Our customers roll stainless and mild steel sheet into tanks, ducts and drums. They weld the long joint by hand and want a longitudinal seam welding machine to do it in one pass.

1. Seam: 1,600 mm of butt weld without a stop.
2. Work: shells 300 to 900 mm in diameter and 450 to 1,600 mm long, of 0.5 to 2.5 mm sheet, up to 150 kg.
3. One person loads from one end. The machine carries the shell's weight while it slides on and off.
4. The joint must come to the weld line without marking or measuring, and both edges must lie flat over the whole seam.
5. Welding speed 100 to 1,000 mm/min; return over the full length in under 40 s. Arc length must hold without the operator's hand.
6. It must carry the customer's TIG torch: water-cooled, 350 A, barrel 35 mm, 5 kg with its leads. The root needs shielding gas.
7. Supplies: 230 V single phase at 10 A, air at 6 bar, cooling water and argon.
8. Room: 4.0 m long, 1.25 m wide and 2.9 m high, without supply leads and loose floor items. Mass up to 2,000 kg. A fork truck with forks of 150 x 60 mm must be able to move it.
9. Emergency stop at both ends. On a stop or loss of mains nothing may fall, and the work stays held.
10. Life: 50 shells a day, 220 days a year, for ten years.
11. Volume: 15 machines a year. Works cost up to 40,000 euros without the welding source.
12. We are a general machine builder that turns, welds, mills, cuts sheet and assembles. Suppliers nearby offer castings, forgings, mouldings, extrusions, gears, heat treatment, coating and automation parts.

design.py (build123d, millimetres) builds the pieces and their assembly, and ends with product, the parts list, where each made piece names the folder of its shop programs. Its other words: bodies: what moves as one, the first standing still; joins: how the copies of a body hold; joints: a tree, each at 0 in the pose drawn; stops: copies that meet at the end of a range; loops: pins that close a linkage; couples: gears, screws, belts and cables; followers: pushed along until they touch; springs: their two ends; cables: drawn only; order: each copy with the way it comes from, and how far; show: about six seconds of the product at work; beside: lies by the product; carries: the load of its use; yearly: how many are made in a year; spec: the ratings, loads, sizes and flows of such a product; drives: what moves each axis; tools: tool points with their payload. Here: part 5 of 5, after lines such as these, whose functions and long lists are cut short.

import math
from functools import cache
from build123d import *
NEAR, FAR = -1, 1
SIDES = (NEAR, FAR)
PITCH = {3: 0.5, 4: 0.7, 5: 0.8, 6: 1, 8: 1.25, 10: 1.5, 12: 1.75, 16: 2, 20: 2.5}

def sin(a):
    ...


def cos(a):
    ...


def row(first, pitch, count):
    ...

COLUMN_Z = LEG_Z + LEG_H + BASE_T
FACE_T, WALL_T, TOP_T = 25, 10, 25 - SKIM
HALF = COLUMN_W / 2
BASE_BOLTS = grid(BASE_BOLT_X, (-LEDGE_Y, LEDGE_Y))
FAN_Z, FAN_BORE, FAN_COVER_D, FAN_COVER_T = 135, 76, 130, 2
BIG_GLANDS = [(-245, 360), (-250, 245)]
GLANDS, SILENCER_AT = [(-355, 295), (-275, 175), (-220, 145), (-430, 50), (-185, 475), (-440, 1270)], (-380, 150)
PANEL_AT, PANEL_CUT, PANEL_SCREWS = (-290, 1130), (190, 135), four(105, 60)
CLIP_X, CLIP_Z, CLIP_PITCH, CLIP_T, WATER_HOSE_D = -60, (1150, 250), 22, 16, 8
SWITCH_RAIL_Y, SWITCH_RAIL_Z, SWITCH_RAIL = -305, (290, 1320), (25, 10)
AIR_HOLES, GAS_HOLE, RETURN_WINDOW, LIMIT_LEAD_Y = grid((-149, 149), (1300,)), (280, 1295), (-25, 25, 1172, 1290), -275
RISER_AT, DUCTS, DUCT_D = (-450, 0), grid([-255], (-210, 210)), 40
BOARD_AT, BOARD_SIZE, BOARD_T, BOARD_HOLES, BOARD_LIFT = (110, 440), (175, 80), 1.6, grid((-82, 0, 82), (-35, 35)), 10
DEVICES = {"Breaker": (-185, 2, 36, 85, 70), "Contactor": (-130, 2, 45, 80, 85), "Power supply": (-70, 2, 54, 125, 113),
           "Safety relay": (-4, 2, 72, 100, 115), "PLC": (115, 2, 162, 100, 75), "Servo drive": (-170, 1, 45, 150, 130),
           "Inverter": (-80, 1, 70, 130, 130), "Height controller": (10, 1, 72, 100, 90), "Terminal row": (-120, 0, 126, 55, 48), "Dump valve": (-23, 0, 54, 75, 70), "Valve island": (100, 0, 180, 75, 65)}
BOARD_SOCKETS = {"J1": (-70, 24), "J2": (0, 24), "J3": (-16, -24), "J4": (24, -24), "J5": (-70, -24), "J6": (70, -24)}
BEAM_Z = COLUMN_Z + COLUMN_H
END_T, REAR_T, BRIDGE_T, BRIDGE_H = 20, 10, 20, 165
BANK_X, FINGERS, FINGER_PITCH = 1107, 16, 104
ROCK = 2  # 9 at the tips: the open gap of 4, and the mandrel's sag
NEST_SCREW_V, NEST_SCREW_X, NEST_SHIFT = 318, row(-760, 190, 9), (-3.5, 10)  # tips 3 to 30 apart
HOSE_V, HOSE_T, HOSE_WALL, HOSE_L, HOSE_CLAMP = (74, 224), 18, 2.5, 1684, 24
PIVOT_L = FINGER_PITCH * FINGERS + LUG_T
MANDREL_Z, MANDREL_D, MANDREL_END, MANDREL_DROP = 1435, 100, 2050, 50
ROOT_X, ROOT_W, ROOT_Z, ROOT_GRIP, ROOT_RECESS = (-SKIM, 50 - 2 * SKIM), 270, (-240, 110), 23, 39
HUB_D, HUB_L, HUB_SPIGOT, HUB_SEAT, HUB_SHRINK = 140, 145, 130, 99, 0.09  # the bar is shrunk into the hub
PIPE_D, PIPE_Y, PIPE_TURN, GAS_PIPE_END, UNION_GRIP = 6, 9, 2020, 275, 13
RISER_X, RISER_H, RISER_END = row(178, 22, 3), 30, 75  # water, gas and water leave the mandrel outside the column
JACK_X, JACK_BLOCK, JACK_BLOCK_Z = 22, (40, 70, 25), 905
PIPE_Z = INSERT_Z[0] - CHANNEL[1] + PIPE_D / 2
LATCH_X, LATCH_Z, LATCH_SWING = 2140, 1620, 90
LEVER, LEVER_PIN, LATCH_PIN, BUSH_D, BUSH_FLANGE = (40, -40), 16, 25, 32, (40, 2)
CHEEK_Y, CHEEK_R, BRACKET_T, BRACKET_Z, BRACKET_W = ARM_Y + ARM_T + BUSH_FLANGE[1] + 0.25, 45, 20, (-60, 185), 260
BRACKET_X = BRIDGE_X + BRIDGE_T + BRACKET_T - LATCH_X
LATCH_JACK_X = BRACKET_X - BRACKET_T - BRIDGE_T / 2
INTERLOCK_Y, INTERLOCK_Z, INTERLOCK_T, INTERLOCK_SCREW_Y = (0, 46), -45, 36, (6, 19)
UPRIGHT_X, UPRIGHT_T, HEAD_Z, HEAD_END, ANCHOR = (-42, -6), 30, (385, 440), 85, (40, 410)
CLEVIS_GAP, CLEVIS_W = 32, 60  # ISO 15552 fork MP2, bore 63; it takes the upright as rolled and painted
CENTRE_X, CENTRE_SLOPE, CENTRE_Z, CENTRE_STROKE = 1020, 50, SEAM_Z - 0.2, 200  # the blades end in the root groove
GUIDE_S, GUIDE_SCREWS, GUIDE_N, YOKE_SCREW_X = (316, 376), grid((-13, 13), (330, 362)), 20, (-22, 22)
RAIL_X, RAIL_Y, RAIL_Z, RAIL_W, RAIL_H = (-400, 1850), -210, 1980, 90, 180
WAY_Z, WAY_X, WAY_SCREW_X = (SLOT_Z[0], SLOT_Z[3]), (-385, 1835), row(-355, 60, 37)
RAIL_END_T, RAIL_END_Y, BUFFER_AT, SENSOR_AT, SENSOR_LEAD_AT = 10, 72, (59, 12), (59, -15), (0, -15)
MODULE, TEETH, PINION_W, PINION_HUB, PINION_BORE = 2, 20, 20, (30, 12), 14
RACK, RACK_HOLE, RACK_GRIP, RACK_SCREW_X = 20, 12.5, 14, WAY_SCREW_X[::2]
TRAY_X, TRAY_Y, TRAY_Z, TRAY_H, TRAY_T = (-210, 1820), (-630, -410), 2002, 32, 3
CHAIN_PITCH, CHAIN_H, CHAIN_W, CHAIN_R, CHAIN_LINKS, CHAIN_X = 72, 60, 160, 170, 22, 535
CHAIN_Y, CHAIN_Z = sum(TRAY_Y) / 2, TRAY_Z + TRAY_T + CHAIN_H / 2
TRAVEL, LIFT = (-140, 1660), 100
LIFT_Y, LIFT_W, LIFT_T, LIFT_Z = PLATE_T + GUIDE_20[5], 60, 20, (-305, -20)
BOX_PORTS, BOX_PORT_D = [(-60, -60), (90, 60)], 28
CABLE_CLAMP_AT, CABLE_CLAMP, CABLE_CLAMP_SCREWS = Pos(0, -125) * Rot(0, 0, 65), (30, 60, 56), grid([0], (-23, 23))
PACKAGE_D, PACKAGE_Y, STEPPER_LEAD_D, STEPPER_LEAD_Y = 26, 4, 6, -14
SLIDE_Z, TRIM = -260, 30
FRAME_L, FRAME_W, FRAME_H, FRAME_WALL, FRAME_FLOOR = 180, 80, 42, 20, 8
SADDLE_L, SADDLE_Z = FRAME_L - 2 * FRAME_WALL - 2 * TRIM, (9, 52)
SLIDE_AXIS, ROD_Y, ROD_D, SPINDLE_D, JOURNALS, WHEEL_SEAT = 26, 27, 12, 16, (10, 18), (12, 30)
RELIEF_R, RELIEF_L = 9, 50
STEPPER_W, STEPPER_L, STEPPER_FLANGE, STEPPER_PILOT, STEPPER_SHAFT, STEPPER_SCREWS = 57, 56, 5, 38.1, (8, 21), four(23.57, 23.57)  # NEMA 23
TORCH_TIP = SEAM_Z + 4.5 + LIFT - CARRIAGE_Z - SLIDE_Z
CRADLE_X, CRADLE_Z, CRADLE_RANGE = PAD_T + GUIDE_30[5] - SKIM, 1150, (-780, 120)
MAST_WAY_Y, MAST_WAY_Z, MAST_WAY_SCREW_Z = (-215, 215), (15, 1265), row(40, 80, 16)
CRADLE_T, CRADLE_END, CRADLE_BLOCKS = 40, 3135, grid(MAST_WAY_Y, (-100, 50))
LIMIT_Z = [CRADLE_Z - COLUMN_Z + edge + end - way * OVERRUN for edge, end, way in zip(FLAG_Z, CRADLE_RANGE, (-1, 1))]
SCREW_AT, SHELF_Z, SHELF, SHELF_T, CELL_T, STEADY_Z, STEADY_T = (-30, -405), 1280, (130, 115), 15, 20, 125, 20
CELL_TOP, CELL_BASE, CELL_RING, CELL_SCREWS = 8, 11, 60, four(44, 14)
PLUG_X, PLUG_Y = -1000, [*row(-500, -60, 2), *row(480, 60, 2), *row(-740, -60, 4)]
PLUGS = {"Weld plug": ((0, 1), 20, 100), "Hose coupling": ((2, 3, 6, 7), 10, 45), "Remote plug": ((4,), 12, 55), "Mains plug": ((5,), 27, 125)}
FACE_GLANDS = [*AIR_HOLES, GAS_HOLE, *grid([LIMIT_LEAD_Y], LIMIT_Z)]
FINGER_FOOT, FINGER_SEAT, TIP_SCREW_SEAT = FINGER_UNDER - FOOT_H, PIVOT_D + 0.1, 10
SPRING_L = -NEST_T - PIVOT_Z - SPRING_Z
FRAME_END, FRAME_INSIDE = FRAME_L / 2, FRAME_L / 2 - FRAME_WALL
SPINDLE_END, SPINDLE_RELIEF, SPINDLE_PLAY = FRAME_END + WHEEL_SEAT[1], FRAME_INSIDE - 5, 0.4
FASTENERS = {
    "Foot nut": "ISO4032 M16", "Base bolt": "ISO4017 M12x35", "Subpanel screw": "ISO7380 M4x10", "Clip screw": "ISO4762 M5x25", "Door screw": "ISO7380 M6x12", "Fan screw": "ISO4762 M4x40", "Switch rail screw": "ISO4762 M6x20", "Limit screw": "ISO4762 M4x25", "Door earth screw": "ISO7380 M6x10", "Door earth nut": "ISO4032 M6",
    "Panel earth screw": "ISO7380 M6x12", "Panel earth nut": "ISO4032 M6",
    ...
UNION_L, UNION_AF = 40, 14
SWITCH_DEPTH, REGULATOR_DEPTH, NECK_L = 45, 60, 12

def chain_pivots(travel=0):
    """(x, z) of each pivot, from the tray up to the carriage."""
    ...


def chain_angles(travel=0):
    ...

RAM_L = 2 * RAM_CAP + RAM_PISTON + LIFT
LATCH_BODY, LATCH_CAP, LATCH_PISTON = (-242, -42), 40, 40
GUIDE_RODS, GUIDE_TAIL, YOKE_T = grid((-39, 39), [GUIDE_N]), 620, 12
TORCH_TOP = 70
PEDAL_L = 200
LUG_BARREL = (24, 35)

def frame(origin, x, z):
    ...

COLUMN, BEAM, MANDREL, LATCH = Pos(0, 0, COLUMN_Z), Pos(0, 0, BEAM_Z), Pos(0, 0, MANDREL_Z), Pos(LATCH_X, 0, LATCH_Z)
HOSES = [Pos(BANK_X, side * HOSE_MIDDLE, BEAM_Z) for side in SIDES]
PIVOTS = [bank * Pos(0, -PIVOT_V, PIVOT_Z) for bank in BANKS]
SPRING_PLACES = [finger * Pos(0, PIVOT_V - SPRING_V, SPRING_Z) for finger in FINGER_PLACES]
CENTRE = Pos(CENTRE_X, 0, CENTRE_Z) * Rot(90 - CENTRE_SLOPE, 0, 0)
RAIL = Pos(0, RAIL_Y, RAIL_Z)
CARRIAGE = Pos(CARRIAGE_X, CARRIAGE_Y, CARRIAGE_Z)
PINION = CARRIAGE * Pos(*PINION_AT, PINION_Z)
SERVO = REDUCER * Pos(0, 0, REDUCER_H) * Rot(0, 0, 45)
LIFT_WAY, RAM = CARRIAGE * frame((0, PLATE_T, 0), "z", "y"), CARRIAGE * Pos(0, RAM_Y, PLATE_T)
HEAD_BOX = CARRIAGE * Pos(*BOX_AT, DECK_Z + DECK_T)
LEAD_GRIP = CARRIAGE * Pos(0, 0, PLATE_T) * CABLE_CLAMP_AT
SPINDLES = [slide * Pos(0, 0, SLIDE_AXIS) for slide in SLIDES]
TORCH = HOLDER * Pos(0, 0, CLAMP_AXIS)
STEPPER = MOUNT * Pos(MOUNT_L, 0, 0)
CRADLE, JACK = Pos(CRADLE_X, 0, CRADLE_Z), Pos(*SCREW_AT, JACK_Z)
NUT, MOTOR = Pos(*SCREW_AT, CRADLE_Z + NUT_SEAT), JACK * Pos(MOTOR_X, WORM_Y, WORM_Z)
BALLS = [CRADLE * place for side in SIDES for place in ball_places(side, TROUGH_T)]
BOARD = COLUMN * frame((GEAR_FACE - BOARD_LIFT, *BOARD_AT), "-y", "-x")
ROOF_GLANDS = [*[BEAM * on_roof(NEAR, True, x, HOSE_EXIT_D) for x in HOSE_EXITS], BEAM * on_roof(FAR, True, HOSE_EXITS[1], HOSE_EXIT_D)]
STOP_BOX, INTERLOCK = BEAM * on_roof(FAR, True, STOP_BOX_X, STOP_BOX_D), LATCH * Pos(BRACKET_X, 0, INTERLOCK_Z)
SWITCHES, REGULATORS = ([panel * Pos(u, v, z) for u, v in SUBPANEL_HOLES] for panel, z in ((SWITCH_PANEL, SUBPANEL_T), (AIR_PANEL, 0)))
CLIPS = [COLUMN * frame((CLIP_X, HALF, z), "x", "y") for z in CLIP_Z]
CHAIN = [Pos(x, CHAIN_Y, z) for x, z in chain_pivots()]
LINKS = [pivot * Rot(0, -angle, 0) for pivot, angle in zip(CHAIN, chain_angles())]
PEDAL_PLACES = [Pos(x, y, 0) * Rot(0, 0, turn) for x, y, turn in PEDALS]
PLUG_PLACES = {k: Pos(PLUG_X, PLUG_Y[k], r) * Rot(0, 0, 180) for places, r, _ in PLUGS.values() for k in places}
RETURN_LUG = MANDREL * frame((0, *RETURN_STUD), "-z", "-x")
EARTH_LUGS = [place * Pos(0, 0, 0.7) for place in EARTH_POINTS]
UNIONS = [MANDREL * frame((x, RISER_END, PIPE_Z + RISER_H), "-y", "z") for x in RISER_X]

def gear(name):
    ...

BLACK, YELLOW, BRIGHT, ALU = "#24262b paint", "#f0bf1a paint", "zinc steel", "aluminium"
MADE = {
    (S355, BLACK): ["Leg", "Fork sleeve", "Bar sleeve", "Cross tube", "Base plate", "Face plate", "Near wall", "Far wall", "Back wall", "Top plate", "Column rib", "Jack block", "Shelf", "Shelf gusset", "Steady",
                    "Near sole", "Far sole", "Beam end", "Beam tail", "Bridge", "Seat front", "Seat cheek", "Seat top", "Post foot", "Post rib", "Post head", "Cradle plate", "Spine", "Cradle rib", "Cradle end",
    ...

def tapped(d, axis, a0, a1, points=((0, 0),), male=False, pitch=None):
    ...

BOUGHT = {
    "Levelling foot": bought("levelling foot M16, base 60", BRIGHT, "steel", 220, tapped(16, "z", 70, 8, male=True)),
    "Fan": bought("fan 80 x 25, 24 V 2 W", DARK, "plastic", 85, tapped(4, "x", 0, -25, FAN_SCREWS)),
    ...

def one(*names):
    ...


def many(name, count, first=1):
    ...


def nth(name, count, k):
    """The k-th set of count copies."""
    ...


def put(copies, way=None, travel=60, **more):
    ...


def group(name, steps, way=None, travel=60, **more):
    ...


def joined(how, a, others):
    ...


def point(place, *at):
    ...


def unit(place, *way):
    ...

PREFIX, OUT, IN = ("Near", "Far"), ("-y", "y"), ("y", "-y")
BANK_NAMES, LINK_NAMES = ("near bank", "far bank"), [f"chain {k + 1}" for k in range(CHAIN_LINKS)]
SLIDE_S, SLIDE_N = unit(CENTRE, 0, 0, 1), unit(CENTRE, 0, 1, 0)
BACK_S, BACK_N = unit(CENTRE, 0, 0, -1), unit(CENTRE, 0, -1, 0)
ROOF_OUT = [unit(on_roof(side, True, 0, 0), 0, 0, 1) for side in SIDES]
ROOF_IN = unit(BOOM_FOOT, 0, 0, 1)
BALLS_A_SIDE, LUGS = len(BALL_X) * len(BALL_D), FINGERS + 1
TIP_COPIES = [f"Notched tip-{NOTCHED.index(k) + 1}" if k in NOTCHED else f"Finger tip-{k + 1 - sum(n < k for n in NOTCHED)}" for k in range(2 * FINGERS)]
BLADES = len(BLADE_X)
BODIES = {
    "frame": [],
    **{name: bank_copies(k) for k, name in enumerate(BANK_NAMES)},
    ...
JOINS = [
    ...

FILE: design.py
    *[[f"{side} sole-1", f"{side} roof-1", "weld"] for side in PREFIX], *joined("weld", "Near sole-1", many("Seat front", 2)), *joined("weld", "Near roof-1", many("Seat cheek", 4)),
    *[join for k in (0, 1) for a in ("Seat front", "Seat top") for join in joined("weld", f"{a}-{k + 1}", nth("Seat cheek", 2, k))],
    *[join for k in (0, 1) for a in ("Post foot", "Post head") for join in joined("weld", f"{a}-{k + 1}", nth("Post rib", 2, k))],
    *[join for k in (0, 1) for join in joined("weld", f"Nesting bar-{k + 1}", nth("Finger lug", LUGS, k)) + joined("rests", f"Clamping hose underside-{k + 1}", nth("Finger", FINGERS, k))],
    ["Root hub-1", "Root plate-1", "weld"], ["Mandrel-1", "Root hub-1", "press"], *joined("solder", "Mandrel-1", one("Cooling pipe", "Gas pipe")), ["Shell-1", "Backing insert-1", "rests"],
    *[[f"Pipe union-{k}", pipe, "crimp"] for k, pipe in enumerate(one("Cooling pipe", "Gas pipe", "Cooling pipe"), 1)],  # by the olives under their nuts
    *joined("weld", "Latch back-1", many("Latch cheek", 2)), *joined("weld", "Latch deck-1", [*many("Latch cheek", 2), *one("Latch back", "Latch upright")]), *joined("weld", "Latch tie-1", many("Latch arm", 2)),
    *[[f"Latch arm-{k}", pin, "press"] for k in (1, 2) for pin in (f"Latch bush-{k}", "Roller pin-1", "Lever pin-1")], ["Anchor pin-1", "Latch upright-1", "press"],
    *joined("weld", "Boom foot-1", many("Boom cheek", 2)), *joined("weld", "Boom-1", [*many("Boom cheek", 2), "Boom cap-1"]), *joined("press", "Centring bar-1", many("Yoke dowel", 2)),
    *[[f"Arm cap-{k}", f"Tray arm-{k}", "press"] for k in (1, 2)],
    *joined("weld", "Mast-1", one("Mast foot", "Deck")), ["Limit flag-1", "Cradle plate-1", "weld"],
    ["Servo rotor-1", "Reducer input-1", "press"], ["Cradle rotor-1", "Screw jack worm-1", "press"],  # keyed shafts that push by hand into hollow inputs
    *joined("clamp", "Torch-1", many("Torch clamp", 2)),
    *[join for a in ("Spine-1", "Trough-1") for join in joined("weld", a, [*one("Cradle plate", "Cradle end"), *many("Cradle rib", 8)])], ["Spine-1", "Trough-1", "weld"]]

# Threads of made pieces
PLANNED = {"Saddle": tapped(SPINDLE_D, "x", SADDLE_L / 2, RELIEF_L - SADDLE_L / 2, [(0, SLIDE_AXIS)]), "Spindle": tapped(SPINDLE_D, "x", -FRAME_INSIDE, SPINDLE_RELIEF, male=True),
           "Lift plate": tapped(10, "z", LIFT_Z[1], LIFT_Z[1] - 20, [(0, LIFT_T / 2)], pitch=1.25)}

X, Y, Z = [1, 0, 0], [0, 1, 0], [0, 0, 1]
TURNS = 360 * TRIM / PITCH[SPINDLE_D]
JACK_OUT = MANDREL_Z + ROOT_Z[0] - COLUMN_Z - JACK_BLOCK_Z + 1
LATCH_JACK_OUT = LATCH_Z + BRACKET_Z[1] - BEAM_Z - BRIDGE_H + 1


def joint(name, kind, on, moves, at, axis, span=None, **more):
    return {"name": name, "type": kind, "on": on, "moves": moves, "at": at, "axis": axis, **({"range": list(span)} if span else {}), **more}


def chain_bends(travel):
    now, drawn = ([0, *chain_angles(t)] for t in (travel, 0))
    return {name: round(now[k + 1] - now[k] - drawn[k + 1] + drawn[k], 4) for k, name in enumerate(LINK_NAMES)}


LINK_BEND = 2 * math.degrees(math.asin(CHAIN_PITCH / 2 / CHAIN_R))
DRAWN_BENDS = [b - a for a, b in zip([0, *chain_angles()], chain_angles())]
JOINTS = [
    joint("travel", "slide", "frame", "carriage", point(CARRIAGE), X, TRAVEL),
    joint("pinion", "hinge", "carriage", "pinion", point(PINION), Z),
    joint("servo rotor", "hinge", "carriage", "servo rotor", point(SERVO), Z),
    joint("torch lift", "slide", "carriage", "lift", point(RAM), Z, (-LIFT, 0)),
    joint("cross wheel", "hinge", "lift", "cross wheel", point(SPINDLES[0]), Y, (-TURNS, TURNS), holds_by=["Lock screw-1", "Slide rod-2"]),
    joint("cross trim", "slide", "lift", "cross saddle", point(SPINDLES[0]), Y, (-TRIM, TRIM), holds_by=["Lock screw-1", "Slide rod-2"]),
    joint("height screw", "hinge", "cross saddle", "height screw", point(SPINDLES[1]), Z),
    joint("height trim", "slide", "cross saddle", "torch", point(SPINDLES[1]), Z, (-TRIM, TRIM)),
    *[joint(name, "hinge", "frame", name, point(pivot), [side, 0, 0], (0, ROCK)) for name, pivot, side in zip(BANK_NAMES, PIVOTS, SIDES)],
    joint("centring", "slide", "frame", "centring bar", point(CENTRE, 0, GUIDE_N, GUIDE_S[0]), list(BACK_S), (0, CENTRE_STROKE)),
    joint("latch height", "slide", "frame", "latch bracket", point(LATCH, BRACKET_X, 0, 0), Z, (-MANDREL_DROP, 0), holds_by=["Latch washer-1", "Latch back-1"]),
    joint("latch jack screw", "screw", "latch bracket", "latch jack screw", point(LATCH, LATCH_JACK_X, 0, BRACKET_Z[1]), Z, (0, 360 * LATCH_JACK_OUT / PITCH[16]), pitch=PITCH[16], comes_out=True, after={"latch": LATCH_SWING}),
    joint("latch", "hinge", "latch bracket", "latch", point(LATCH), [0, -1, 0], (0, LATCH_SWING)),
    joint("latch cylinder", "hinge", "latch bracket", "latch cylinder", point(LATCH, ANCHOR[0], 0, ANCHOR[1]), Y, (-2.3, 0.1)),
    joint("latch rod", "slide", "latch cylinder", "latch rod", point(LATCH, ANCHOR[0], 0, ANCHOR[1]), Z, (0, 80)),
    joint("cradle", "slide", "frame", "cradle", point(NUT), Z, CRADLE_RANGE),
    joint("cradle screw", "hinge", "frame", "cradle screw", point(JACK), Z),
    joint("cradle rotor", "hinge", "frame", "cradle rotor", point(MOTOR), X),
    joint("jack screw", "screw", "frame", "jack screw", point(MANDREL, JACK_X, 0, ROOT_Z[0]), Z, (-360 * JACK_OUT / PITCH[20], 0), pitch=PITCH[20], comes_out=True, after={"latch": LATCH_SWING, "cradle": -100}),
    joint("mandrel height", "slide", "frame", "mandrel", point(MANDREL), Z, (-MANDREL_DROP, 0), holds_by=["Root washer-1", "Root plate-1"]),
    *[joint(name, "hinge", on, name, point(pivot), [0, -1, 0], (round(-bend - 0.01, 2), round(LINK_BEND - bend + 0.01, 2))) for name, on, pivot, bend in zip(LINK_NAMES, ["frame", *LINK_NAMES], CHAIN, DRAWN_BENDS)]]

COUPLES = [
    {"follows": "pinion", "drive": "travel", "ratio": 360 / (math.pi * MODULE * TEETH), "between": ["Pinion-1", "Rack-1"]},
    {"follows": "servo rotor", "drive": "pinion", "ratio": 50, "between": ["Reducer input-1", "Reducer output-1"], "unit": True},
    {"follows": "cross trim", "drive": "cross wheel", "ratio": -PITCH[SPINDLE_D] / 360, "between": ["Saddle-1", "Spindle-1"]},
    {"follows": "height screw", "drive": "height trim", "ratio": -360 / PITCH[SPINDLE_D], "between": ["Spindle-2", "Saddle-2"]},
    {"follows": "cradle screw", "drive": "cradle", "ratio": -360 / 6, "between": ["Screw jack spindle-1", "Screw jack nut-1"], "unit": True},
    {"follows": "cradle rotor", "drive": "cradle screw", "ratio": 15, "between": ["Screw jack worm-1", "Screw jack spindle-1"], "unit": True}]

# The cylinders work at 6 bar, the hoses at 3 bar at most: 17.5 N/mm at the tips of each bank, 35 on the mandrel.
# That puts 21 kN on the latch, 170 MPa in the bar at the hub, 65 in the hub's welds and 150 in the root plate. The mandrel sags 1.3 mm for each bar, and the height slide follows it by the arc's voltage.
# Travel: 0.64 Nm x 50 x 0.94 on a radius of 20; the servo drive limits the torque to the reducer's 40 Nm. Height: 0.9 Nm at 150 rpm on the M16 screw, which holds the torch without current.
DRIVES = [
    {"joint": "travel", "by": ["Servo-1", "Servo rotor-1"], "rated": 1500, "peak": 2000, "speed": 62},
    {"joint": "torch lift", "by": ["Lift cylinder-1", "Lift rod-1"], "rated": 415, "peak": 480, "speed": 80},
    {"joint": "height trim", "by": ["Height motor-1", "Height rotor-1"], "rated": 330, "peak": 440, "speed": 5},
    *[{"joint": name, "by": [f"Clamping hose-{k + 1}", f"Clamping hose underside-{k + 1}"], "rated": 7300, "peak": 7300, "speed": 1} for k, name in enumerate(BANK_NAMES)],
    {"joint": "centring", "by": ["Centring cylinder-1", "Centring rods-1"], "rated": 245, "peak": 290, "speed": 200},
    {"joint": "latch", "by": ["Latch cylinder-1", "Latch rod-1"], "rated": 65, "peak": 75, "speed": 60},
    {"joint": "cradle", "by": ["Cradle motor-1", "Cradle rotor-1"], "rated": 6000, "peak": 9000, "speed": 9}]


def beam_steps(k):
    n, side = k + 1, PREFIX[k]
    seats = [put(many("Seat front", 2), "-y"), put(many("Seat cheek", 4), "z"), put(many("Seat top", 2), "z"), put(many("Seat screw", 2), "-y")] if k == 0 else []
    # The rod goes through the lugs alone; each finger is then laid on it, and its spring comes last, from below
    over_rod = [[0, 0, FINGER_SEAT / 2 - FINGER_FOOT + 0.3], [0, -100 * SIDES[k], 0]]
    fingers = [step for f in range(FINGERS * k, FINGERS * n) for step in group(f"finger {f + 1}", [put(f"Finger-{f + 1}"), put(TIP_COPIES[f], "-z"), put(nth("Tip screw", 2, f), "z")], path=over_rod)]
    bank = [put(f"Nesting bar-{n}"), put(nth("Finger lug", LUGS, k), "-z"), put(f"Finger rod-{n}", "x", PIVOT_L + 20),
            *[put(f"{name}-{2 * k + j + 1}", way) for name in ("Rod washer", "Rod screw") for j, way in enumerate(("-x", "x")[::1 - 2 * k])],
            *fingers, *[put(nth(name, FINGERS, k), "-z") for name in ("Stop screw", "Stop nut", "Finger spring", "Spring plug")]]
    return [put(f"{side} sole-1"), put(f"{side} roof-1", "z"), put(f"Beam end-{n}", "x"), put(f"Beam tail-{n}", "-x"), *seats,
            put([f"Clamping hose-{n}", f"Clamping hose underside-{n}"], "-z"), put(nth("Hose screw", 4, k), "-z"), *group(BANK_NAMES[k], bank, "-z"),
            put(nth("Nest washer", len(NEST_SCREW_X), k), "-z"), put(nth("Nest bolt", len(NEST_SCREW_X), k), "-z"),
            *[put(nth(name, count, k), OUT[k]) for name, count in (("Spacing plate", 6), ("Spacing plate screw", 12), ("Pull screw", 6), ("Push screw", 6))]]


def slide_steps(k, along, back):
    n = k + 1
    return [put(f"Saddle-{n}", "x"), put(nth("Slide rod", 2, k), along, FRAME_L + 10), put(f"Spindle-{n}", along, FRAME_L + 10),
            put(f"Keeper-{2 * k + 1}", along), put(f"Keeper-{2 * k + 2}", back, 12), put(nth("Keeper screw", 2, n), back, 15)]


def wing_steps(k):
    up, down = unit(BALLS[k * BALLS_A_SIDE], 0, 0, 1), unit(BALLS[k * BALLS_A_SIDE], 0, 0, -1)
    return [put(nth("Ball transfer", BALLS_A_SIDE, k), up, 30), put(nth("Ball nut", BALLS_A_SIDE, k), down, 30)]


def chain_steps():
    links = [put(f"Chain link-{k + 1}", unit(place, 1, 0, 0)) for k, place in enumerate(LINKS)]
    pins = many("Chain pin", 2 * CHAIN_LINKS + 2)
    return [put("Chain anchor-1"), *links, put("Chain driver-1", "-x"), put(pins[::2], "-y", 20), put(pins[1::2], "y", 20)]


PLUG_COPIES = [copy for name in PLUGS for copy in many(name, len(PLUGS[name][0]))]

EARTHING = ("Earth washer", "Earth lug", "Earth screw")
ORDER = [
    put(many("Leg", 2)), put(many("Fork sleeve", 4) + many("Bar sleeve", 2), "y", 120), put(many("Cross tube", 2), "z", 200), put(["Foot tab-1", "Foot tab-3"], "x"), put(["Foot tab-2", "Foot tab-4"], "-x"),
    put(many("Nose cap", 2), "x"), put(many("Tail cap", 2), "-x"), put("Ledge-1", "-y"), put("Ledge-2", "y"), put(many("Levelling foot", 4), "-z", 80), put(many("Foot nut", 4), "z"),
    *group("column", [put("Base plate-1"), put("Face plate-1", "z"), put("Near wall-1", "-y"), put("Far wall-1", "y"), put(many("Column rib", 2), "-x", 500), put(many("Gear bar", 2), "-x", 350),
                      put("Back wall-1", "-x"), put("Top plate-1", "z"), put(["Jack block-1", *many("Guide pad", 2)], "x"), put(one("Shelf", "Steady"), "-y"),
                      put(many("Shelf gusset", 2), "-y"), put(many("Hose hook", 2), "-x"), put("Steady bush-1", "z")], "z"),
    put(many("Base bolt", len(BASE_BOLTS)), "z", 40), put("Jack screw-1", "-z", 100),
    *group("mandrel", [put("Mandrel-1"), put(one("Cooling pipe"), "z"), put("Gas pipe-1", "z"), *group("root", [put("Root plate-1"), put("Root hub-1", "x")], "-x", HUB_L + 20),
                       put(many("Pipe union", 3), "y", 30), put("Backing insert-1", "x", MANDREL_END), put("Shell stop-1", "x", MANDREL_END), put("Shell stop screw-1", "-z", 40),
                       put("Stub-1", "x"), put(many("Stub screw", 4), "x"), put("Return lug-1", "-x"), put("Return bolt-1", "-x")], "x", MANDREL_END + 250),
    put(many("Root washer", 4), "x"), put(many("Root bolt", 4), "x"),
    *[put(f"Small gland-{k}", path=[[-260, 0, 0], [0, -math.copysign(60, y), -130], [-400, 0, 0]]) for k, (y, _) in enumerate(FACE_GLANDS, 1)], put(many("Duct bush", 3), path=[[0, 0, -130], [-400, 0, 0]]),
    put("Fan-1", "-x", 100), put("Fan cover-1", "x"), put(many("Fan screw", 4), "x"), put("Switch rail-1", "x"), put(many("Switch rail screw", 3), "x"), put(many("Limit switch", 2), "x"), put(many("Limit screw", 4), "x"),
    put(many("Cradle guide", 2), "x"), put(many("Cradle way screw", 2 * len(MAST_WAY_SCREW_Z)), "x"), put(many("Cradle block", 4), "z", 500),
    put(many("Beam dowel", 4), "z"), *group("near beam", beam_steps(0), "z", 100), *group("far beam", beam_steps(1), "z", 100),
    *[put(nth("Beam bolt", 4, k), path=[[0, 0, -130], [0, -100 * side, 0], [-600, 0, 0]]) for k, side in enumerate(SIDES)], put("Bridge-1", "x"), put(many("Bridge bolt", 6), "x"),
    put("Entry shoe-1", "z", 150), put(many("Shoe screw", 2), "-x", 30),
    put(one("Long ridge guard", "Ridge guard", "Short ridge guard"), "z"), put([*many("Guard screw", 5), "Gland-10", "Stop box-1"], ROOF_OUT[1], 20), put(many("Stop box screw", 2), ROOF_OUT[1], 20),
    put(many("Guard screw", 6, 6) + many("Gland", 2, 8), ROOF_OUT[0], 20),
    *group("cradle", [put("Spine-1"), put("Cradle plate-1", "-x"), put("Limit flag-1", "-x"), put("Trough-1", "z"), put(many("Cradle rib", 8), "-z", 150), put("Cradle end-1", "x"), *wing_steps(0), *wing_steps(1)], "x", 200),
    put(many("Cradle washer", 16), "x", 5), put(many("Cradle screw", 16), "x", 55),
    *group("screw jack", [put(one("Screw jack", "Screw jack spindle", "Screw jack worm")), put("Load cell-1", "-z", 1250), put(many("Gear screw", 4), "-z", 55), put("Nut block-1", "-z", 1000),
                          put(one("Screw jack nut", "Safety nut"), "-z", 1000), put(many("Nut screw", 4), "-z"),
                          put(one("Cradle motor", "Cradle rotor"), "-x"), put(many("Motor screw", 4), "x", 25)], path=[[0, 0, 40], [0, -200, 0]]),
    put(many("Cell screw", 4), "-z", 55), put(many("Nut block bolt", 4), "x"), put("Shell-1", "x", 2600),
    *group("latch bracket", [put("Latch back-1"), put("Latch deck-1", "x"), put(many("Latch cheek", 2), "x"), put("Latch upright-1", "z"),
                             put("Interlock valve-1", "x"), put(many("Interlock screw", 2), "x")], "x"),
    put(many("Latch washer", 4), "x"), put(many("Latch bolt", 4), "x"), put("Latch jack screw-1", "z", 110),
    *group("latch", [put("Latch tie-1"), put("Latch arm-1", "-y"), put("Latch arm-2", "y"), put("Latch bush-1", "-y"), put("Latch bush-2", "y"), put("Roller-1", "x"), put("Roller pin-1", "y", 120),
                     put(one("Latch cylinder", "Latch rod"), "x", 100), put("Lever pin-1", "y", 120)], "x", 200),
    put("Pivot pin-1", "-y", 160), put("Pivot washer-1", "y"), put("Pivot screw-1", "y"), put("Anchor pin-1", "y", CLEVIS_W + 10),
    put(many("Latch guard", 2), "z"), *[put(nth("Latch guard screw", 2, k), OUT[k], 25) for k in (0, 1)],
    put("Boom shim-1", ROOF_IN), *group("boom", [put("Boom foot-1"), put(many("Boom cheek", 2), ROOF_IN), put("Boom-1", SLIDE_N), put("Boom cap-1", SLIDE_S), put(one("Centring cylinder", "Centring rods"), SLIDE_N), put(many("Guide unit screw", 4), BACK_N)], "z", 100),
    put(many("Boom screw", 4), ROOF_IN, 25),
    *group("centring bar", [put("Centring bar-1"), put(many("Blade", BLADES), BACK_N), put(many("Blade screw", 2 * BLADES), BACK_N), put(many("Yoke dowel", 2), SLIDE_S, 15)],
           path=[[(YOKE_T + 2) * v for v in BACK_S], [100 * v for v in SLIDE_N]]),
    put(many("Yoke screw", 2), BACK_S, 45),
    put(many("Post shim", 2), "z"),
    *[step for k in (0, 1) for step in group(f"post {k + 1}", [put(f"Post foot-{k + 1}"), put(nth("Post rib", 2, k), "z"), put(f"Post head-{k + 1}", "y")], "z")], put(many("Post washer", 8), "z", 20), put(many("Post bolt", 8), "z", 35),
    *group("rail", [put("Rail-1"), put(many("Slot nut", 10) + many("Slot bar", 3), "x", 2300), put(many("Rail guide", 2), "y"), put(many("Way screw", 2 * len(WAY_SCREW_X)), "y"), put("Rack-1", "z"), put(many("Rack screw", len(RACK_SCREW_X)), "z"),
                    put(many("Carriage block", 4), "-x", 500), put("Rail end-1", "-x"), put("Rail end-2", "x"), put(many("Rail end screw", 4), "-x"), put(many("Rail end screw", 4, 5), "x"),
                    put(["Buffer-1", "Proximity switch-2", "Small gland-7"], "x"), put(["Buffer-2", "Proximity switch-1", "Small gland-6"], "-x")], "y", 100),
    put(many("Post head bolt", 8), "-y", 30),
    put(many("Brace", 2), "-y"), put(many("Brace screw", 2), "-y", 25), put(many("Tray arm", 2), "z"), put(many("Slot nut", 6, 11), "-y", 400), put(many("Brace screw", 2, 3), "-z", 25), put(many("Arm cap", 2), "-y"),
    put("Tray-1", "z"), put(many("Tray washer", 4), "z"), put(many("Tray screw", 4), "z"),
    *group("carriage plate", [put("Carriage plate-1"), put("Stop dog-1", "-y"), put(many("Dog screw", 2), "y"), put("Carriage top-1", "z"), put(many("Top screw", 4), "z"),
                              put("Lift guide-1", "y"), put(many("Lift way screw", 5), "y", 30),
                              put(one("Lift cylinder", "Lift rod"), "z", 100), put(many("Ram screw", 4), "-z", 30), put("Ram nut-1", "-z", 30), put(many("Lift block", 2), "-z", 300)], "y", 100),
    put(many("Block screw", 16), "y", 30),
    *group("reducer", [put(one("Reducer", "Reducer input", "Reducer output")), put("Pinion-1", "-z"), put("Pinion screw-1", "-x")], "z", 80), put(many("Reducer screw", 4), "z", 25),
    put("Pinion guard-1", "-y", 100), put(many("Pinion guard screw", 2), "z", 35), *[put(f"{name}-2", "z", 20) for name in EARTHING],
    put(one("Servo", "Servo rotor"), "z"), put(many("Servo screw", 4), "z", 20),
    *group("mast", [put("Mast foot-1"), put("Mast-1", "z"), put("Deck-1", "z"), put(one("Head box", "Head box lid"), "z"), put(many("Box screw", 4), "-z")], "z"), put(many("Mast screw", 4), "z", 30),
    *group("head", [put("Lift plate-1"), put("Slide frame-1", "x"), put(many("Frame bolt", 2), "x"), *slide_steps(0, "y", "-y"),
                    put(many("Keeper screw", 2), "y"), put("Handwheel-1", "y"), put("Wheel screw-1", "x", 12), put("Lock screw-1", "z", 20),
                    put("Slide frame-2", "x"), put(many("Frame screw", 4), "x"), *slide_steps(1, "z", "-z"), put("Grease nipple-1", "-y", 20),
                    put("Thrust bearing-1", "z"), put("Coupling-1", "z"), put("Wheel screw-2", "x", 12), put("Motor mount-1", "z"), put(many("Mount screw", 2), "z"),
                    put(one("Height motor", "Height rotor"), "z"), put(many("Stepper screw", 4), "z"), put("Coupling screw-1", "x", 30)], path=[[0, 0, -20], [0, 200, 0]]),
    put(many("Lift screw", 8), "y", 30), *group("torch", [put("Torch-1"), put(many("Torch clamp", 2), "z", 130)], "x"), put(many("Torch clamp screw", 4), "x", 70),
    *group("chain", chain_steps(), path=[[150, 0, 0], [0, 0, 60], [0, -250, 0]]), put(many("Chain screw", 2), "z", 25), put(many("Chain nut", 2), "-z"), put(many("Chain end screw", 2), "-z", 25),
    put("Cable clamp-1", "z"), put(many("Cable clamp screw", 2), "z", 80),
    *group("gear plate", [put("Gear plate-1"), put(many("Board standoff", len(BOARD_HOLES)), "x"), put(many("DIN rail", 3), "-x"), put(many("DIN rail screw", 6), "-x"), put(many("DIN rail nut", 6), "x"), put(one(*DEVICES), "-x"),
                          put("Valve board-1", "-x"), put(many("Board screw", len(BOARD_HOLES)), "-x")], "-x", 400), put(many("Gear plate screw", 4), "-x"),
    *[put(f"{name}-1", path=[[-100, 0, 0], [0, -60, 0], [-300, 0, 0]]) for name in EARTHING],
    put([*many("Large gland", 2), *many("Gland", len(GLANDS)), "Silencer-1"], "-y", 20), put(["Gland-7", "Touch panel-1", *many("Hose clip", 2)], "y"), put(many("Panel screw", 4) + many("Clip screw", 2), "y"),
    *group("switch panel", [put("Switch panel-1"), put("Panel earth screw-1", "y"), put("Earth washer-4", "-y"), put("Earth lug-4", "-y"), put("Panel earth nut-1", "-y"),
                            put(one("Stop button", "Main switch"), "y"), put(many("Switch nut", 2), "-y")], "y"),
    *group("air panel", [put("Air panel-1"), put(one("Regulator", "Clamp regulator"), "-y"), put(many("Regulator nut", 2), "y")], "y", 80), put(many("Subpanel screw", 8), "y"),
    *group("door", [put("Door-1"), put("Door earth screw-1", "-x"), put("Earth washer-3", "x"), put("Earth lug-3", "x"), put("Door earth nut-1", "x")], "-x"),
    put(many("Door screw", 8), "-x"), *[put([f"Pedal-{k}", f"Pedal hood-{k}"], "z") for k in (1, 2)], put(PLUG_COPIES, "z")]

# ---- Cables and hoses. A path is a list of corners (x, y, z) or (x, y, z, how far before it the bend begins); a name in it changes the body.
def cable(d, finish, path):
    body, corners, through = "frame", [], []
    for item in path:
        if isinstance(item, str):
            body = item
        else:
            corners.append((body, Vector(item[:3]), item[3] if len(item) > 3 else 6 * d))
    legs = [b[1] - a[1] for a, b in zip(corners, corners[1:])]
    room = [leg.length if k in (0, len(legs) - 1) else leg.length / 2 for k, leg in enumerate(legs)]
    marks = [(corners[0][0], corners[0][1], legs[0])]
    for k, (body, corner, reach) in enumerate(corners[1:-1]):
        reach = min(reach, room[k], room[k + 1])
        marks += [(body, corner + leg.normalized() * way * reach, leg) for leg, way in ((legs[k], -1), (legs[k + 1], 1))]
    for body, at, leg in marks + [(corners[-1][0], corners[-1][1], legs[-1])]:
        if not through or math.dist(at, through[-1][1]) > 1:
            through.append([body, [round(v, 2) for v in at], [round(v, 4) for v in leg.normalized()]])
    return {"d": d, "finish": finish, "through": through}


def alongside(path, *offset):
    """The same path for a neighbour in the bundle; offset is square to its first leg."""
    points, offset, moved = [Vector(corner[:3]) for corner in path], Vector(offset), []
    ways = [(b - a).normalized() for a, b in zip(points, points[1:])]
    for corner, p, a, b in zip(path, points, ways[:1] + ways, ways + ways[-1:]):
        mitre = (a + b).normalized()
        moved.append((*(p + offset - a * (offset.dot(mitre) / a.dot(mitre))), *corner[3:]))
        offset -= mitre * (2 * offset.dot(mitre))
    return moved


def lead(place, *corners):
    return [(*point(place, *corner[:3]), *corner[3:]) for corner in corners]


def terminal(name, k, edge, lane):
    """From the k-th terminal on a device's upper (1) or lower (-1) edge out to a lane behind the door."""
    _, _, w, h, depth = DEVICES[name]
    x, y, z = point(gear(name), 15 - depth, 18 * k - 9 * (w // 18 - 1), edge * (h / 2 - 7))
    return [(x, y, z), (lane, y, z)]


def socket(name, lane):
    x, y, z = point(BOARD, *BOARD_SOCKETS[name], BOARD_T + 9)
    return [(x, y, z), (lane, y, z)]


def behind(place, depth, dx=0):
    """From the back of a unit in the far wall."""
    x, y, z = point(place, 0, 0, -depth)
    return [(x + dx, y, z), (x + dx, y - 70, z)]


def on_switch(k, dx=0):
    return behind(SWITCHES[k], SWITCH_DEPTH, dx)


def on_regulator(k, dx):
    return behind(REGULATORS[k], REGULATOR_DEPTH, dx)


def through_gland(at, side=NEAR, room=60):
    """From inside the column out."""
    return lead(COLUMN, (at[0], side * (HALF - WALL_T - room), at[1]), (at[0], side * (HALF + 25 + room), at[1], room))


def to_plug(k, run=200):
    return lead(PLUG_PLACES[k], (-run, 0, 0, 150), (0, 0, 0))


def from_union(k):
    return ["mandrel", *lead(UNIONS[k], (UNION_GRIP - UNION_L, 0, 0), (UNION_GRIP - UNION_L - 60, 0, 0)), "frame"]


def water_hose(k):
    """Round the column's far corner and down its outside, through the clips."""
    x, y, _ = point(CLIPS[0], CLIP_PITCH * (k - 0.5), 0, CLIP_T / 2)
    out, high = HALF + 45 + 20 * k, MANDREL_Z + PIPE_Z + RISER_H
    return [*from_union(2 * k), (RISER_X[2 * k], out, high, 90), (x, out, high - 40, 90), (x, y, COLUMN_Z + CLIP_Z[0] + 40), (x, y, COLUMN_Z + CLIP_Z[1] - 40), (x, out + 20, 280, 80), (x - 120, PLUG_Y[2 + k], 20, 120), *to_plug(2 + k)]


def to_pedal(k):
    return lead(PEDAL_PLACES[k], (0, PEDAL_L + 70, 25), (0, PEDAL_L - 6, 25))


def in_chain(y, d):
    """Along the tray and through the chain to the carriage."""
    floor, y = TRAY_Z + TRAY_T + d / 2 + 5, CHAIN_Y + y
    path = [(TRAY_X[0] + 60, y, floor, 50), (CHAIN_X - 260, y, floor, 60), (CHAIN_X - 120, y, CHAIN_Z, 60)]
    for body, (x, z) in zip([*LINK_NAMES, "carriage"], chain_pivots()):
        path += [body, (x, y, z, CHAIN_PITCH)]
    return path


def rising(k):
    """Up through the column's roof, to the rail's end, as the k-th of a ring of eight; the ninth lies in their middle."""
    r = 12.5 * (k < 8)
    return alongside([(*RISER_AT, BEAM_Z - 130), (*RISER_AT, 1790, 80), (-335, -320, 1830, 80), (-330, -330, 2020, 70)], r * cos(45 * k), r * sin(45 * k), 0)


def in_beam(k, *offset):
    """Up a duct, along its beam and out of the roof."""
    x, y = DUCTS[k // 2][0], DUCTS[k // 2][1] + (-9, 9)[k % 2]
    inside, lift = point(ROOF_GLANDS[k], 0, 0, (-45, -40, -40)[k]), (0, 14, 14)[k]
    return alongside([(x, y, BEAM_Z - 120), (x, y, inside[2] + lift), (x + 120, inside[1], inside[2] + lift), (inside[0] - 150, inside[1], inside[2] + lift), (*inside, 28), point(ROOF_GLANDS[k], 0, 0, 75), *OUTSIDE[k]], *offset, 0)


def to_stop_box():
    x, y, inside = DUCTS[1][0], DUCTS[1][1] + 9, point(STOP_BOX, 0, 0, -40)
    return [(x, y, BEAM_Z - 120), (x, y, inside[2]), (x + 120, *inside[1:]), (*inside, 25), point(STOP_BOX)]


def round_mast(y, z):
    """The loop from the chain's end to the mast's foot."""
    top = CHAIN_Z + 2 * CHAIN_R
    return [(-290, CHAIN_Y + y, top, 110), (-285, -420 + y / 2, z + 50, 120), (-140, -365 + y / 2, z, 90)]


def to_head(y):
    """Through the clamp on the carriage, and in a free bow that is long enough for lift and trims."""
    height = CABLE_CLAMP[2] / 2
    bow = [*lead(LEAD_GRIP, (-135, PACKAGE_Y, height, 70), (50, PACKAGE_Y, height, 35)), (175, -60, 2235, 95), (255, 55, 2110, 95), *lead(TORCH, (TORCH_TOP + 25, 0, 0), (TORCH_TOP, 0, 0))]
    return alongside(bow, *[(y - PACKAGE_Y) * v for v in unit(LEAD_GRIP, 0, 1, 0)])


def box_port(k, dx, to):
    """From under the deck into the head box, down onto a terminal or the valve."""
    x, y = BOX_PORTS[k][0] + dx, BOX_PORTS[k][1]
    return lead(HEAD_BOX, (x, y, -90), (x, y, 105), (*to[:2], 105), to)


BLACK_LEAD, GREY_LEAD, EARTH_LEAD, AIR_TUBE, WHITE_TUBE = "black rubber", "#8d9094 plastic", "#7fb52a plastic", "#1f5fb0 plastic", "white plastic"
OUTSIDE = [[(CENTRE_X + 10, -390, 1790, 60), *lead(CENTRE, (75, -45, 480, 40), (75, 38, 480))], [(2060, -345, 1690, 120), (2160, -160, 1860, 60)], [(2085, 410, 1640, 100)]]
TRIO = [(-3.2, -1.8), (3.2, -1.8), (0, 3.6)]
LATCH_TOP = LATCH * Pos(ANCHOR[0], 0, ANCHOR[1])
PEDAL_COIL = [(-430, -470, 4, 60), (-440, -1020, 4, 200), (-10, -1020, 4, 200), (-10, -650, 4, 200), (-400, -650, 12, 200), (-390, -990, 12, 200), (-70, -980, 12, 200), (-80, -730, 20, 200), (-370, -740, 20, 200), (-360, -480, 4, 200)]
IN_CABINET = [
    (7, BLACK_LEAD, terminal("Terminal row", 0, 1, -440), on_switch(1, -5)), (7, BLACK_LEAD, terminal("Breaker", 0, 1, -400), on_switch(1, 5)),
    (6, BLACK_LEAD, terminal("Breaker", 0, -1, -350), terminal("Power supply", 0, -1, -350)), (6, BLACK_LEAD, terminal("Breaker", 1, -1, -335), terminal("Contactor", 0, 1, -335)),
    (6, BLACK_LEAD, terminal("Contactor", 0, -1, -365), terminal("Servo drive", 0, 1, -365)), (6, BLACK_LEAD, terminal("Contactor", 1, -1, -372), terminal("Inverter", 0, 1, -372)),
    (4, EARTH_LEAD, terminal("Terminal row", 6, -1, -330), [*lead(EARTH_LUGS[0], (22, 0, 2.5), (60, 0, 2.5), (60, 0, 132))]),
    (5, GREY_LEAD, terminal("Power supply", 0, 1, -350), terminal("Safety relay", 0, 1, -350)), (5, GREY_LEAD, terminal("Power supply", 1, 1, -357), terminal("PLC", 0, 1, -357)),
    (5, GREY_LEAD, terminal("Safety relay", 1, 1, -365), on_switch(0)), (5, GREY_LEAD, terminal("Safety relay", 1, -1, -340), terminal("PLC", 1, 1, -340)),
    # What the safety relay switches
    (5, GREY_LEAD, terminal("Safety relay", 0, -1, -380), terminal("Contactor", 1, 1, -380)), (5, GREY_LEAD, terminal("Safety relay", 2, -1, -345), socket("J1", -345)),
    (5, GREY_LEAD, terminal("Safety relay", 3, -1, -353), terminal("Dump valve", 1, 1, -353)), (5, GREY_LEAD, terminal("Safety relay", 3, 1, -372), terminal("Height controller", 0, 1, -372)),
    (6, GREY_LEAD, terminal("PLC", 8, 1, -330), behind(COLUMN * frame((PANEL_AT[0], HALF, PANEL_AT[1]), "x", "y"), 40)), (6, GREY_LEAD, terminal("PLC", 0, -1, -388), terminal("Servo drive", 1, 1, -388)),
    (5, GREY_LEAD, terminal("PLC", 1, -1, -360), terminal("Inverter", 2, 1, -360)), (5, GREY_LEAD, terminal("PLC", 7, -1, -328), terminal("Height controller", 3, 1, -328)),
    (8, GREY_LEAD, terminal("PLC", 4, -1, -320), socket("J2", -320)), (7, GREY_LEAD, socket("J3", -310), terminal("Valve island", 9, 1, -310)), (5, GREY_LEAD, terminal("PLC", 8, -1, -335), terminal("Valve island", 9, -1, -335)),
    (4, GREY_LEAD, socket("J5", -350), lead(COLUMN, (-FACE_T - 25, 38, FAN_Z + 20), (-350, 38, FAN_Z + 20))),
    (8, AIR_TUBE, terminal("Dump valve", 0, 1, -405), on_regulator(0, -10)), (8, AIR_TUBE, terminal("Dump valve", 2, -1, -340), terminal("Valve island", 0, 1, -340)),
    (8, AIR_TUBE, terminal("Dump valve", 0, -1, -380), lead(COLUMN, (SILENCER_AT[0], WALL_T - HALF, SILENCER_AT[1]), (SILENCER_AT[0], 90 - HALF, SILENCER_AT[1]))),
    (8, AIR_TUBE, terminal("Valve island", 2, -1, -385), on_regulator(1, 10)), (8, AIR_TUBE, terminal("Valve island", 3, -1, -415), on_regulator(1, -10)),
    (4, EARTH_LEAD, terminal("Terminal row", 5, -1, -400), lead(EARTH_LUGS[2], (22, 0, 2.5), (55, 0, 2.5), (55, 0, 60), (-40, 0, 60), (-40, -70, 100))),
    (4, EARTH_LEAD, terminal("Terminal row", 6, 1, -392), lead(EARTH_LUGS[3], (22, 0, 2.5), (38, 0, 2.5), (38, 0, 130)))]
CABLES = [
    *[cable(d, finish, start + end[::-1]) for d, finish, start, end in IN_CABINET],
    # Supplies, from plugs on the floor
    cable(10, BLACK_LEAD, [*terminal("Terminal row", 0, -1, -355), *through_gland(GLANDS[0]), (-500, -540, 200, 150), (-560, -640, 16, 100), *to_plug(5)]),
    cable(8, WHITE_TUBE, [*on_regulator(0, 10), (-395, 0, 380), *through_gland(GLANDS[1]), (-400, -680, 190, 200), (-600, -850, 240, 150), *to_plug(6, 120)]),
    cable(8, WHITE_TUBE, [*terminal("Valve island", 1, -1, -320), (-320, -100, 350), *through_gland(GLANDS[2]), (-370, -700, 190, 200), (-590, -900, 220, 150), *to_plug(7, 120)]),
    cable(6, BLACK_LEAD, [*socket("J6", -385), (-385, -295, 680), *lead(COLUMN, (GLANDS[4][0], -295, GLANDS[4][1])), *through_gland(GLANDS[4], room=35)[1:], (-330, -440, 400, 150), (-520, -520, 16, 150), *to_plug(4)]),
    cable(16, BLACK_LEAD, ["mandrel", *lead(RETURN_LUG, (LUG_BARREL[0], 0, LUG_BARREL[1]), (LUG_BARREL[0], 0, 130)), "frame", (-430, -130, 1400), (-440, -240, 565), *through_gland(BIG_GLANDS[0], room=90),
                           (-420, -470, 300, 120), (-560, -470, 16, 120), *to_plug(1)]),
    cable(6, BLACK_LEAD, [*terminal("Height controller", 0, -1, -455), (-455, -200, BIG_GLANDS[1][1] + COLUMN_Z), *through_gland(BIG_GLANDS[1]), (-480, -480, 30, 120), *alongside(to_plug(4), 0, 0, 5)]),
    *[cable(WATER_HOSE_D, BLACK_LEAD, water_hose(k)) for k in (0, 1)],
    cable(6, WHITE_TUBE, [*from_union(1), *lead(COLUMN, (RISER_X[1], *GAS_HOLE, 60), (-330, *GAS_HOLE), (-415, 130, 1150)), *terminal("Valve island", 1, 1, -415)[::-1]]),
    # Pedals, limit switches, cradle motor, load cell, clamping hoses
    cable(8, BLACK_LEAD, [*terminal("PLC", 2, -1, -430), (-430, -20, 255), *through_gland(GLANDS[3]), *PEDAL_COIL, *to_pedal(0)]),
    cable(8, BLACK_LEAD, [*terminal("PLC", 3, -1, -430), (-430, 120, 255), *through_gland(GLANDS[3], FAR), (-420, 470, 4, 80), (-380, 800, 4, 200), *to_pedal(1)]),
    *[cable(4, BLACK_LEAD, [*lead(COLUMN, (19, SWITCH_RAIL_Y + 12, z), (19, LIMIT_LEAD_Y, z), (-395, LIMIT_LEAD_Y, z)), *terminal("PLC", 2 + k, 1, -395)[::-1]]) for k, z in enumerate(LIMIT_Z)],
    cable(8, BLACK_LEAD, [*terminal("Inverter", 0, -1, -420), (-420, -200, 800), (-440, -210, 1475), *alongside(through_gland(GLANDS[5], room=48), 0, 0, 2.5), *lead(MOTOR, (-200, 0, -73), (-130, 0, -73))]),
    cable(4, GREY_LEAD, [*terminal("PLC", 6, -1, -410), (-440, -190, 1455), *alongside(through_gland(GLANDS[5], room=48), 0, 0, -4.5), (-200, -455, 1450), *lead(JACK, (-90, -30, CELL_BASE / 2 - CELL_T, 20), (-55, -30, CELL_BASE / 2 - CELL_T))]),
    *[cable(8, AIR_TUBE, [*terminal("Valve island", 2 + k, 1, -445), (-445, y, 1200), (-380, y, z + COLUMN_Z), (70, y, z + COLUMN_Z), *lead(hose, (-HOSE_L / 2 - 90, 0, -HOSE_T / 2), (-HOSE_L / 2 - HOSE_CLAMP, 0, -HOSE_T / 2))])
      for k, (hose, (y, z)) in enumerate(zip(HOSES, AIR_HOLES))],
    # Centring and latch cylinders: two tubes and the reed switches' lead each
    *[cable(d, BLACK_LEAD, [*terminal(*start, -425), (-425, -150, 1250), *in_beam(0, *lane), *lead(CENTRE, (75, n, s), (x, n, s))])
      for d, start, lane, (x, n, s) in zip((6, 6, 4), (("Valve island", 4, 1), ("Valve island", 5, 1), ("PLC", 4, 1)), TRIO, ((6, 42, GUIDE_S[1] + 25), (6, 42, GUIDE_TAIL - 15), (7, 33, 560)))],
    *[cable(d, BLACK_LEAD, [*terminal(*start, -435), (-435, -130, 1250), *in_beam(1, *lane), "latch cylinder", *lead(LATCH_TOP, (x, -105, z), (x, y, z))])
      for d, start, lane, (x, y, z) in zip((6, 6, 4), (("Valve island", 6, 1), ("Valve island", 7, 1), ("PLC", 5, 1)), TRIO, ((0, -55, LATCH_BODY[0] + 20), (0, -55, LATCH_BODY[1] - 20), (41, -8, LATCH_BODY[0] + 58)))],
    # Through the far beam: pilot air to the interlock valve and back, and the second stop button
    *[cable(4, AIR_TUBE, [*terminal("Valve island", 5 + k, -1, -432), (-432, 170, 1250), *in_beam(2, *TRIO[k]), "latch bracket", *lead(INTERLOCK, (x, 260, 0, 60), (x, INTERLOCK_Y[1], 0))]) for k, x in enumerate((21, 29))],
    cable(5, GREY_LEAD, [*terminal("Safety relay", 2, 1, -358), (-358, 190, 1250), *to_stop_box()]),
    # Home and end switch of the carriage; the far one's lead lies in the rail
    cable(4, GREY_LEAD, [*terminal("PLC", 6, 1, -450), *rising(1)[:2], (-470, -140, 1860), *lead(RAIL, (-470, *SENSOR_AT), (RAIL_X[0] - RAIL_END_T - 14, *SENSOR_AT))]),
    cable(4, GREY_LEAD, [*terminal("PLC", 7, 1, -456), *rising(3)[:2], (-480, -190, 1860), *lead(RAIL, (-480, *SENSOR_LEAD_AT), (RAIL_X[1] + 58, *SENSOR_LEAD_AT), (RAIL_X[1] + 58, *SENSOR_AT), (RAIL_X[1] + RAIL_END_T + 14, *SENSOR_AT))]),
    # Through the chain: servo, encoder, lift valve, air, the lift's reed switches, earth, height motor, and the torch package with current, gas and coolant
    *[cable(d, finish, [*terminal("Servo drive", k, -1, -460 - 8 * k), *rising(lane), (-300, CHAIN_Y + y, 2020), *in_chain(y, d), *round_mast(y, 2165), (90, -340, 2180 + 30 * k, 50), *lead(SERVO, (0, -110, 45 + 10 * k), (0, -42, 45 + 10 * k))])
      for k, (d, finish, lane, y) in enumerate(((8, BLACK_LEAD, 4, 0), (6, BLACK_LEAD, 5, 12)))],
    *[cable(d, finish, [*start, *rising(lane), (-300, CHAIN_Y + y, 2020), *in_chain(y, d), (-250, CHAIN_Y + y, CHAIN_Z + 2 * CHAIN_R), (-270, -430, 2323), *box_port(0, dx, to)])
      for d, finish, start, lane, y, dx, to in ((6, GREY_LEAD, socket("J4", -475), 7, 24, -8, (-30, 10, 45)), (8, WHITE_TUBE, terminal("Valve island", 8, 1, -470), 0, 36, 0, (80, -15, 50)),
                                                (5, GREY_LEAD, terminal("PLC", 5, -1, -463), 2, 55, 8, (-60, 10, 45)))],
    cable(4, EARTH_LEAD, [*terminal("Terminal row", 5, 1, -480), *rising(8), (-300, CHAIN_Y + 46, 2020), *in_chain(46, 4), *round_mast(46, 2140), *lead(EARTH_LUGS[1], (55, 0, 2.5), (22, 0, 2.5))]),
    cable(STEPPER_LEAD_D, BLACK_LEAD, [*terminal("Height controller", 3, -1, -484), *rising(6), (-300, CHAIN_Y - 11, 2020), *in_chain(-11, STEPPER_LEAD_D), *round_mast(-11, 2185), (-70, -415, 2180),
                                       *to_head(STEPPER_LEAD_Y)[:-2], "cross saddle", (250, 10, 1970), (250, -85, 1990), *lead(STEPPER, (STEPPER_L - 9, 85, 0), (STEPPER_L - 9, STEPPER_W / 2 + 10, 0))]),
    cable(PACKAGE_D, BLACK_LEAD, [*to_plug(0, 190)[::-1], (-480, -560, 1000, 300), (-300, CHAIN_Y - 32, 2023, 125), *in_chain(-32, PACKAGE_D)[1:], *round_mast(-32, 2150),
                                  *to_head(PACKAGE_Y)[:-2], "torch", *to_head(PACKAGE_Y)[-2:]]),
    # From the head box to the lift cylinder
    *[cable(d, finish, ["carriage", *box_port(1, dx, to)[::-1], *lead(RAM, (-110, y, z), (x, y, z))])
      for d, finish, dx, to, (x, y, z) in ((6, WHITE_TUBE, -6, (70, 0, 50), (-40, 0, 17)), (6, WHITE_TUBE, 6, (90, 0, 50), (-40, 0, RAM_L - 17)), (4, GREY_LEAD, 0, (20, 0, 45), (-20.5, 10, 100)))]]


def run_to(stations, seconds):
    return [{"move": {"travel": x, **chain_bends(x)}, "seconds": seconds, "steady": True} for x in stations]


CLAMPED = 0.34
ON_SHELL = CENTRE_STROKE - 4
SHOW = [{"move": {"centring": ON_SHELL}, "seconds": 0.5}, {"move": {"far bank": CLAMPED}, "seconds": 0.2}, {"move": {"centring": 0}, "seconds": 0.4}, {"move": {"near bank": CLAMPED}, "seconds": 0.2},
        {"move": {"torch lift": -LIFT, "height trim": TRIM}, "seconds": 0.4}, *run_to([40], 0.11), {"move": {"height trim": 0}, "seconds": 0.4}, *run_to(row(80, 40, 13), 0.11),
        {"move": {"torch lift": 0}, "seconds": 0.3}, *run_to(row(600, 40, 26), 0.04),
        {"move": {"near bank": 0, "far bank": 0}, "seconds": 0.2}, {"move": {"latch": LATCH_SWING}, "seconds": 0.6}, {"move": {"cradle": -500}, "seconds": 0.9}]

product = {
    "name": "Longitudinal seam welder",
    "yearly": 15,
    "pieces": {**{name: {"folder": name.lower().replace(" ", "_"), "material": material, "finish": finish, **({"threads": PLANNED[name]} if name in PLANNED else {})}
                  for (material, finish), names in MADE.items() for name in names},
               **{name: {"bought": size, "finish": "steel" if "ISO2338" in size else BRIGHT, "material": "steel"} for name, size in FASTENERS.items()}, **BOUGHT},
    "bodies": BODIES, "joins": JOINS, "joints": JOINTS, "couples": COUPLES, "drives": DRIVES,
    "loops": [{"between": ["latch", "latch rod"], "at": point(LATCH, LEVER[0], 0, LEVER[1]), "axis": Y},
              {"between": [LINK_NAMES[-1], "carriage"], "at": point(CHAIN[-1]), "axis": Y}],
    "stops": [{"joint": name, "at": 0, "between": [f"Stop screw-{FINGERS * k + 1}", f"Nesting bar-{k + 1}"]} for k, name in enumerate(BANK_NAMES)],
    "followers": [{"joint": "mandrel height", "between": ["Root plate-1", "Jack screw-1"], "toward": -1}, {"joint": "latch height", "between": ["Latch jack screw-1", "Bridge-1"], "toward": -1}],
    "springs": [{"copy": f"Finger spring-{k + 1}", "from": [BANK_NAMES[k // FINGERS], point(place)], "to": ["frame", point(place, 0, 0, SPRING_L)]} for k, place in enumerate(SPRING_PLACES)],
    "tools": [{"on": "Torch-1", "at": point(TORCH, TORCH_TIP, 0, 0), "payload_kg": 5}, {"on": "Trough-1", "at": point(CRADLE, CRADLE_END / 2, 0, 0), "payload_kg": 150}],

    # 230 V, 10 A: plug > terminal row (earth to the studs of column, door, switch panel and carriage) > main switch > breaker > power supply, and > contactor > servo drive (1.6 A, limited to 2.1 A) and inverter (1.4 A, 2.5 A peak).
    # 24 V, 5 A from the power supply: PLC 0.4 A with the touch panel 0.35 A, and the safety relay 0.13 A. Through the relay's contacts: the contactor's coil 0.17 A, dump valve 0.08 A, height controller 1.3 A, valve board 1.1 A.
    # Servo: motor and encoder leads from the servo drive through the chain. Cradle motor: lead from the inverter; its worm and screw hold the load, so neither axis has a brake.
    # Height motor: lead from the height controller through the chain. The controller takes the arc's voltage from the remote plug, and its start from the PLC; it touches the sheet, backs off, and then holds the voltage.
    # Valve board: PLC outputs on J2, fed from its 24 V; J3 to the valve island (two coils each for the banks, centring and latch, one for backing gas), J4 through the chain to the lift valve's two coils, J5 fan, J6 arc start contact.
    # PLC inputs, one lead each: two pedals, two cradle limits, load cell, carriage home and end, pressure switch, and the reed switches of latch, centring and lift (through the head box and the chain).
    # The stop buttons at the column and at the loading end lie in series. Either one, or a loss of mains, drops the safety relay: all three motors and the arc stop, the coils lose their supply, and the dump valve exhausts the air.
    # Each valve then springs to its centre. Latch, centring and lift lose their force; their check valves keep up what is raised. The hoses stay as they are, so the work can't fall; open, the tips leave only 4 mm.
    # The banks' closing pilot air comes through the interlock valve, so no output or hand lever can shut a bank while the latch is open.
    # The PLC runs the carriage only with the centring bar drawn back, and lowers the torch only between the fingers. The cradle creeps only while its key is held, and stops when the load cell sees a change of 500 N.
    # Air, 6 bar: plug > regulator > dump valve > valve island, and from there > clamp regulator > the island's zone for the two hoses. Weld current, 350 A: the source's package to the torch, and back from the mandrel's root.
    # Water runs out and back under the backing insert, and its unions and hoses stay outside the column; backing gas fills the chamber between its pipes and leaves through the groove.
    "cables": CABLES, "order": ORDER, "show": SHOW,
    "carries": [{"on": ["Trough-1"], "newtons": 1500}],
    "beside": [*many("Pedal", 2), *many("Pedal hood", 2), *PLUG_COPIES],
    "spec": {"grams": 1_730_000, "volts": 230, "watts": 750,
             "loads": [{"on": "Roller-1", "newtons": 21000, "way": [0, 0, -1]}],
             "flows": [{"of": "water", "bar": 3, "in": point(UNIONS[0], 2, 0, 0), "out": point(UNIONS[2], 2, 0, 0), "bore": 3}]}}
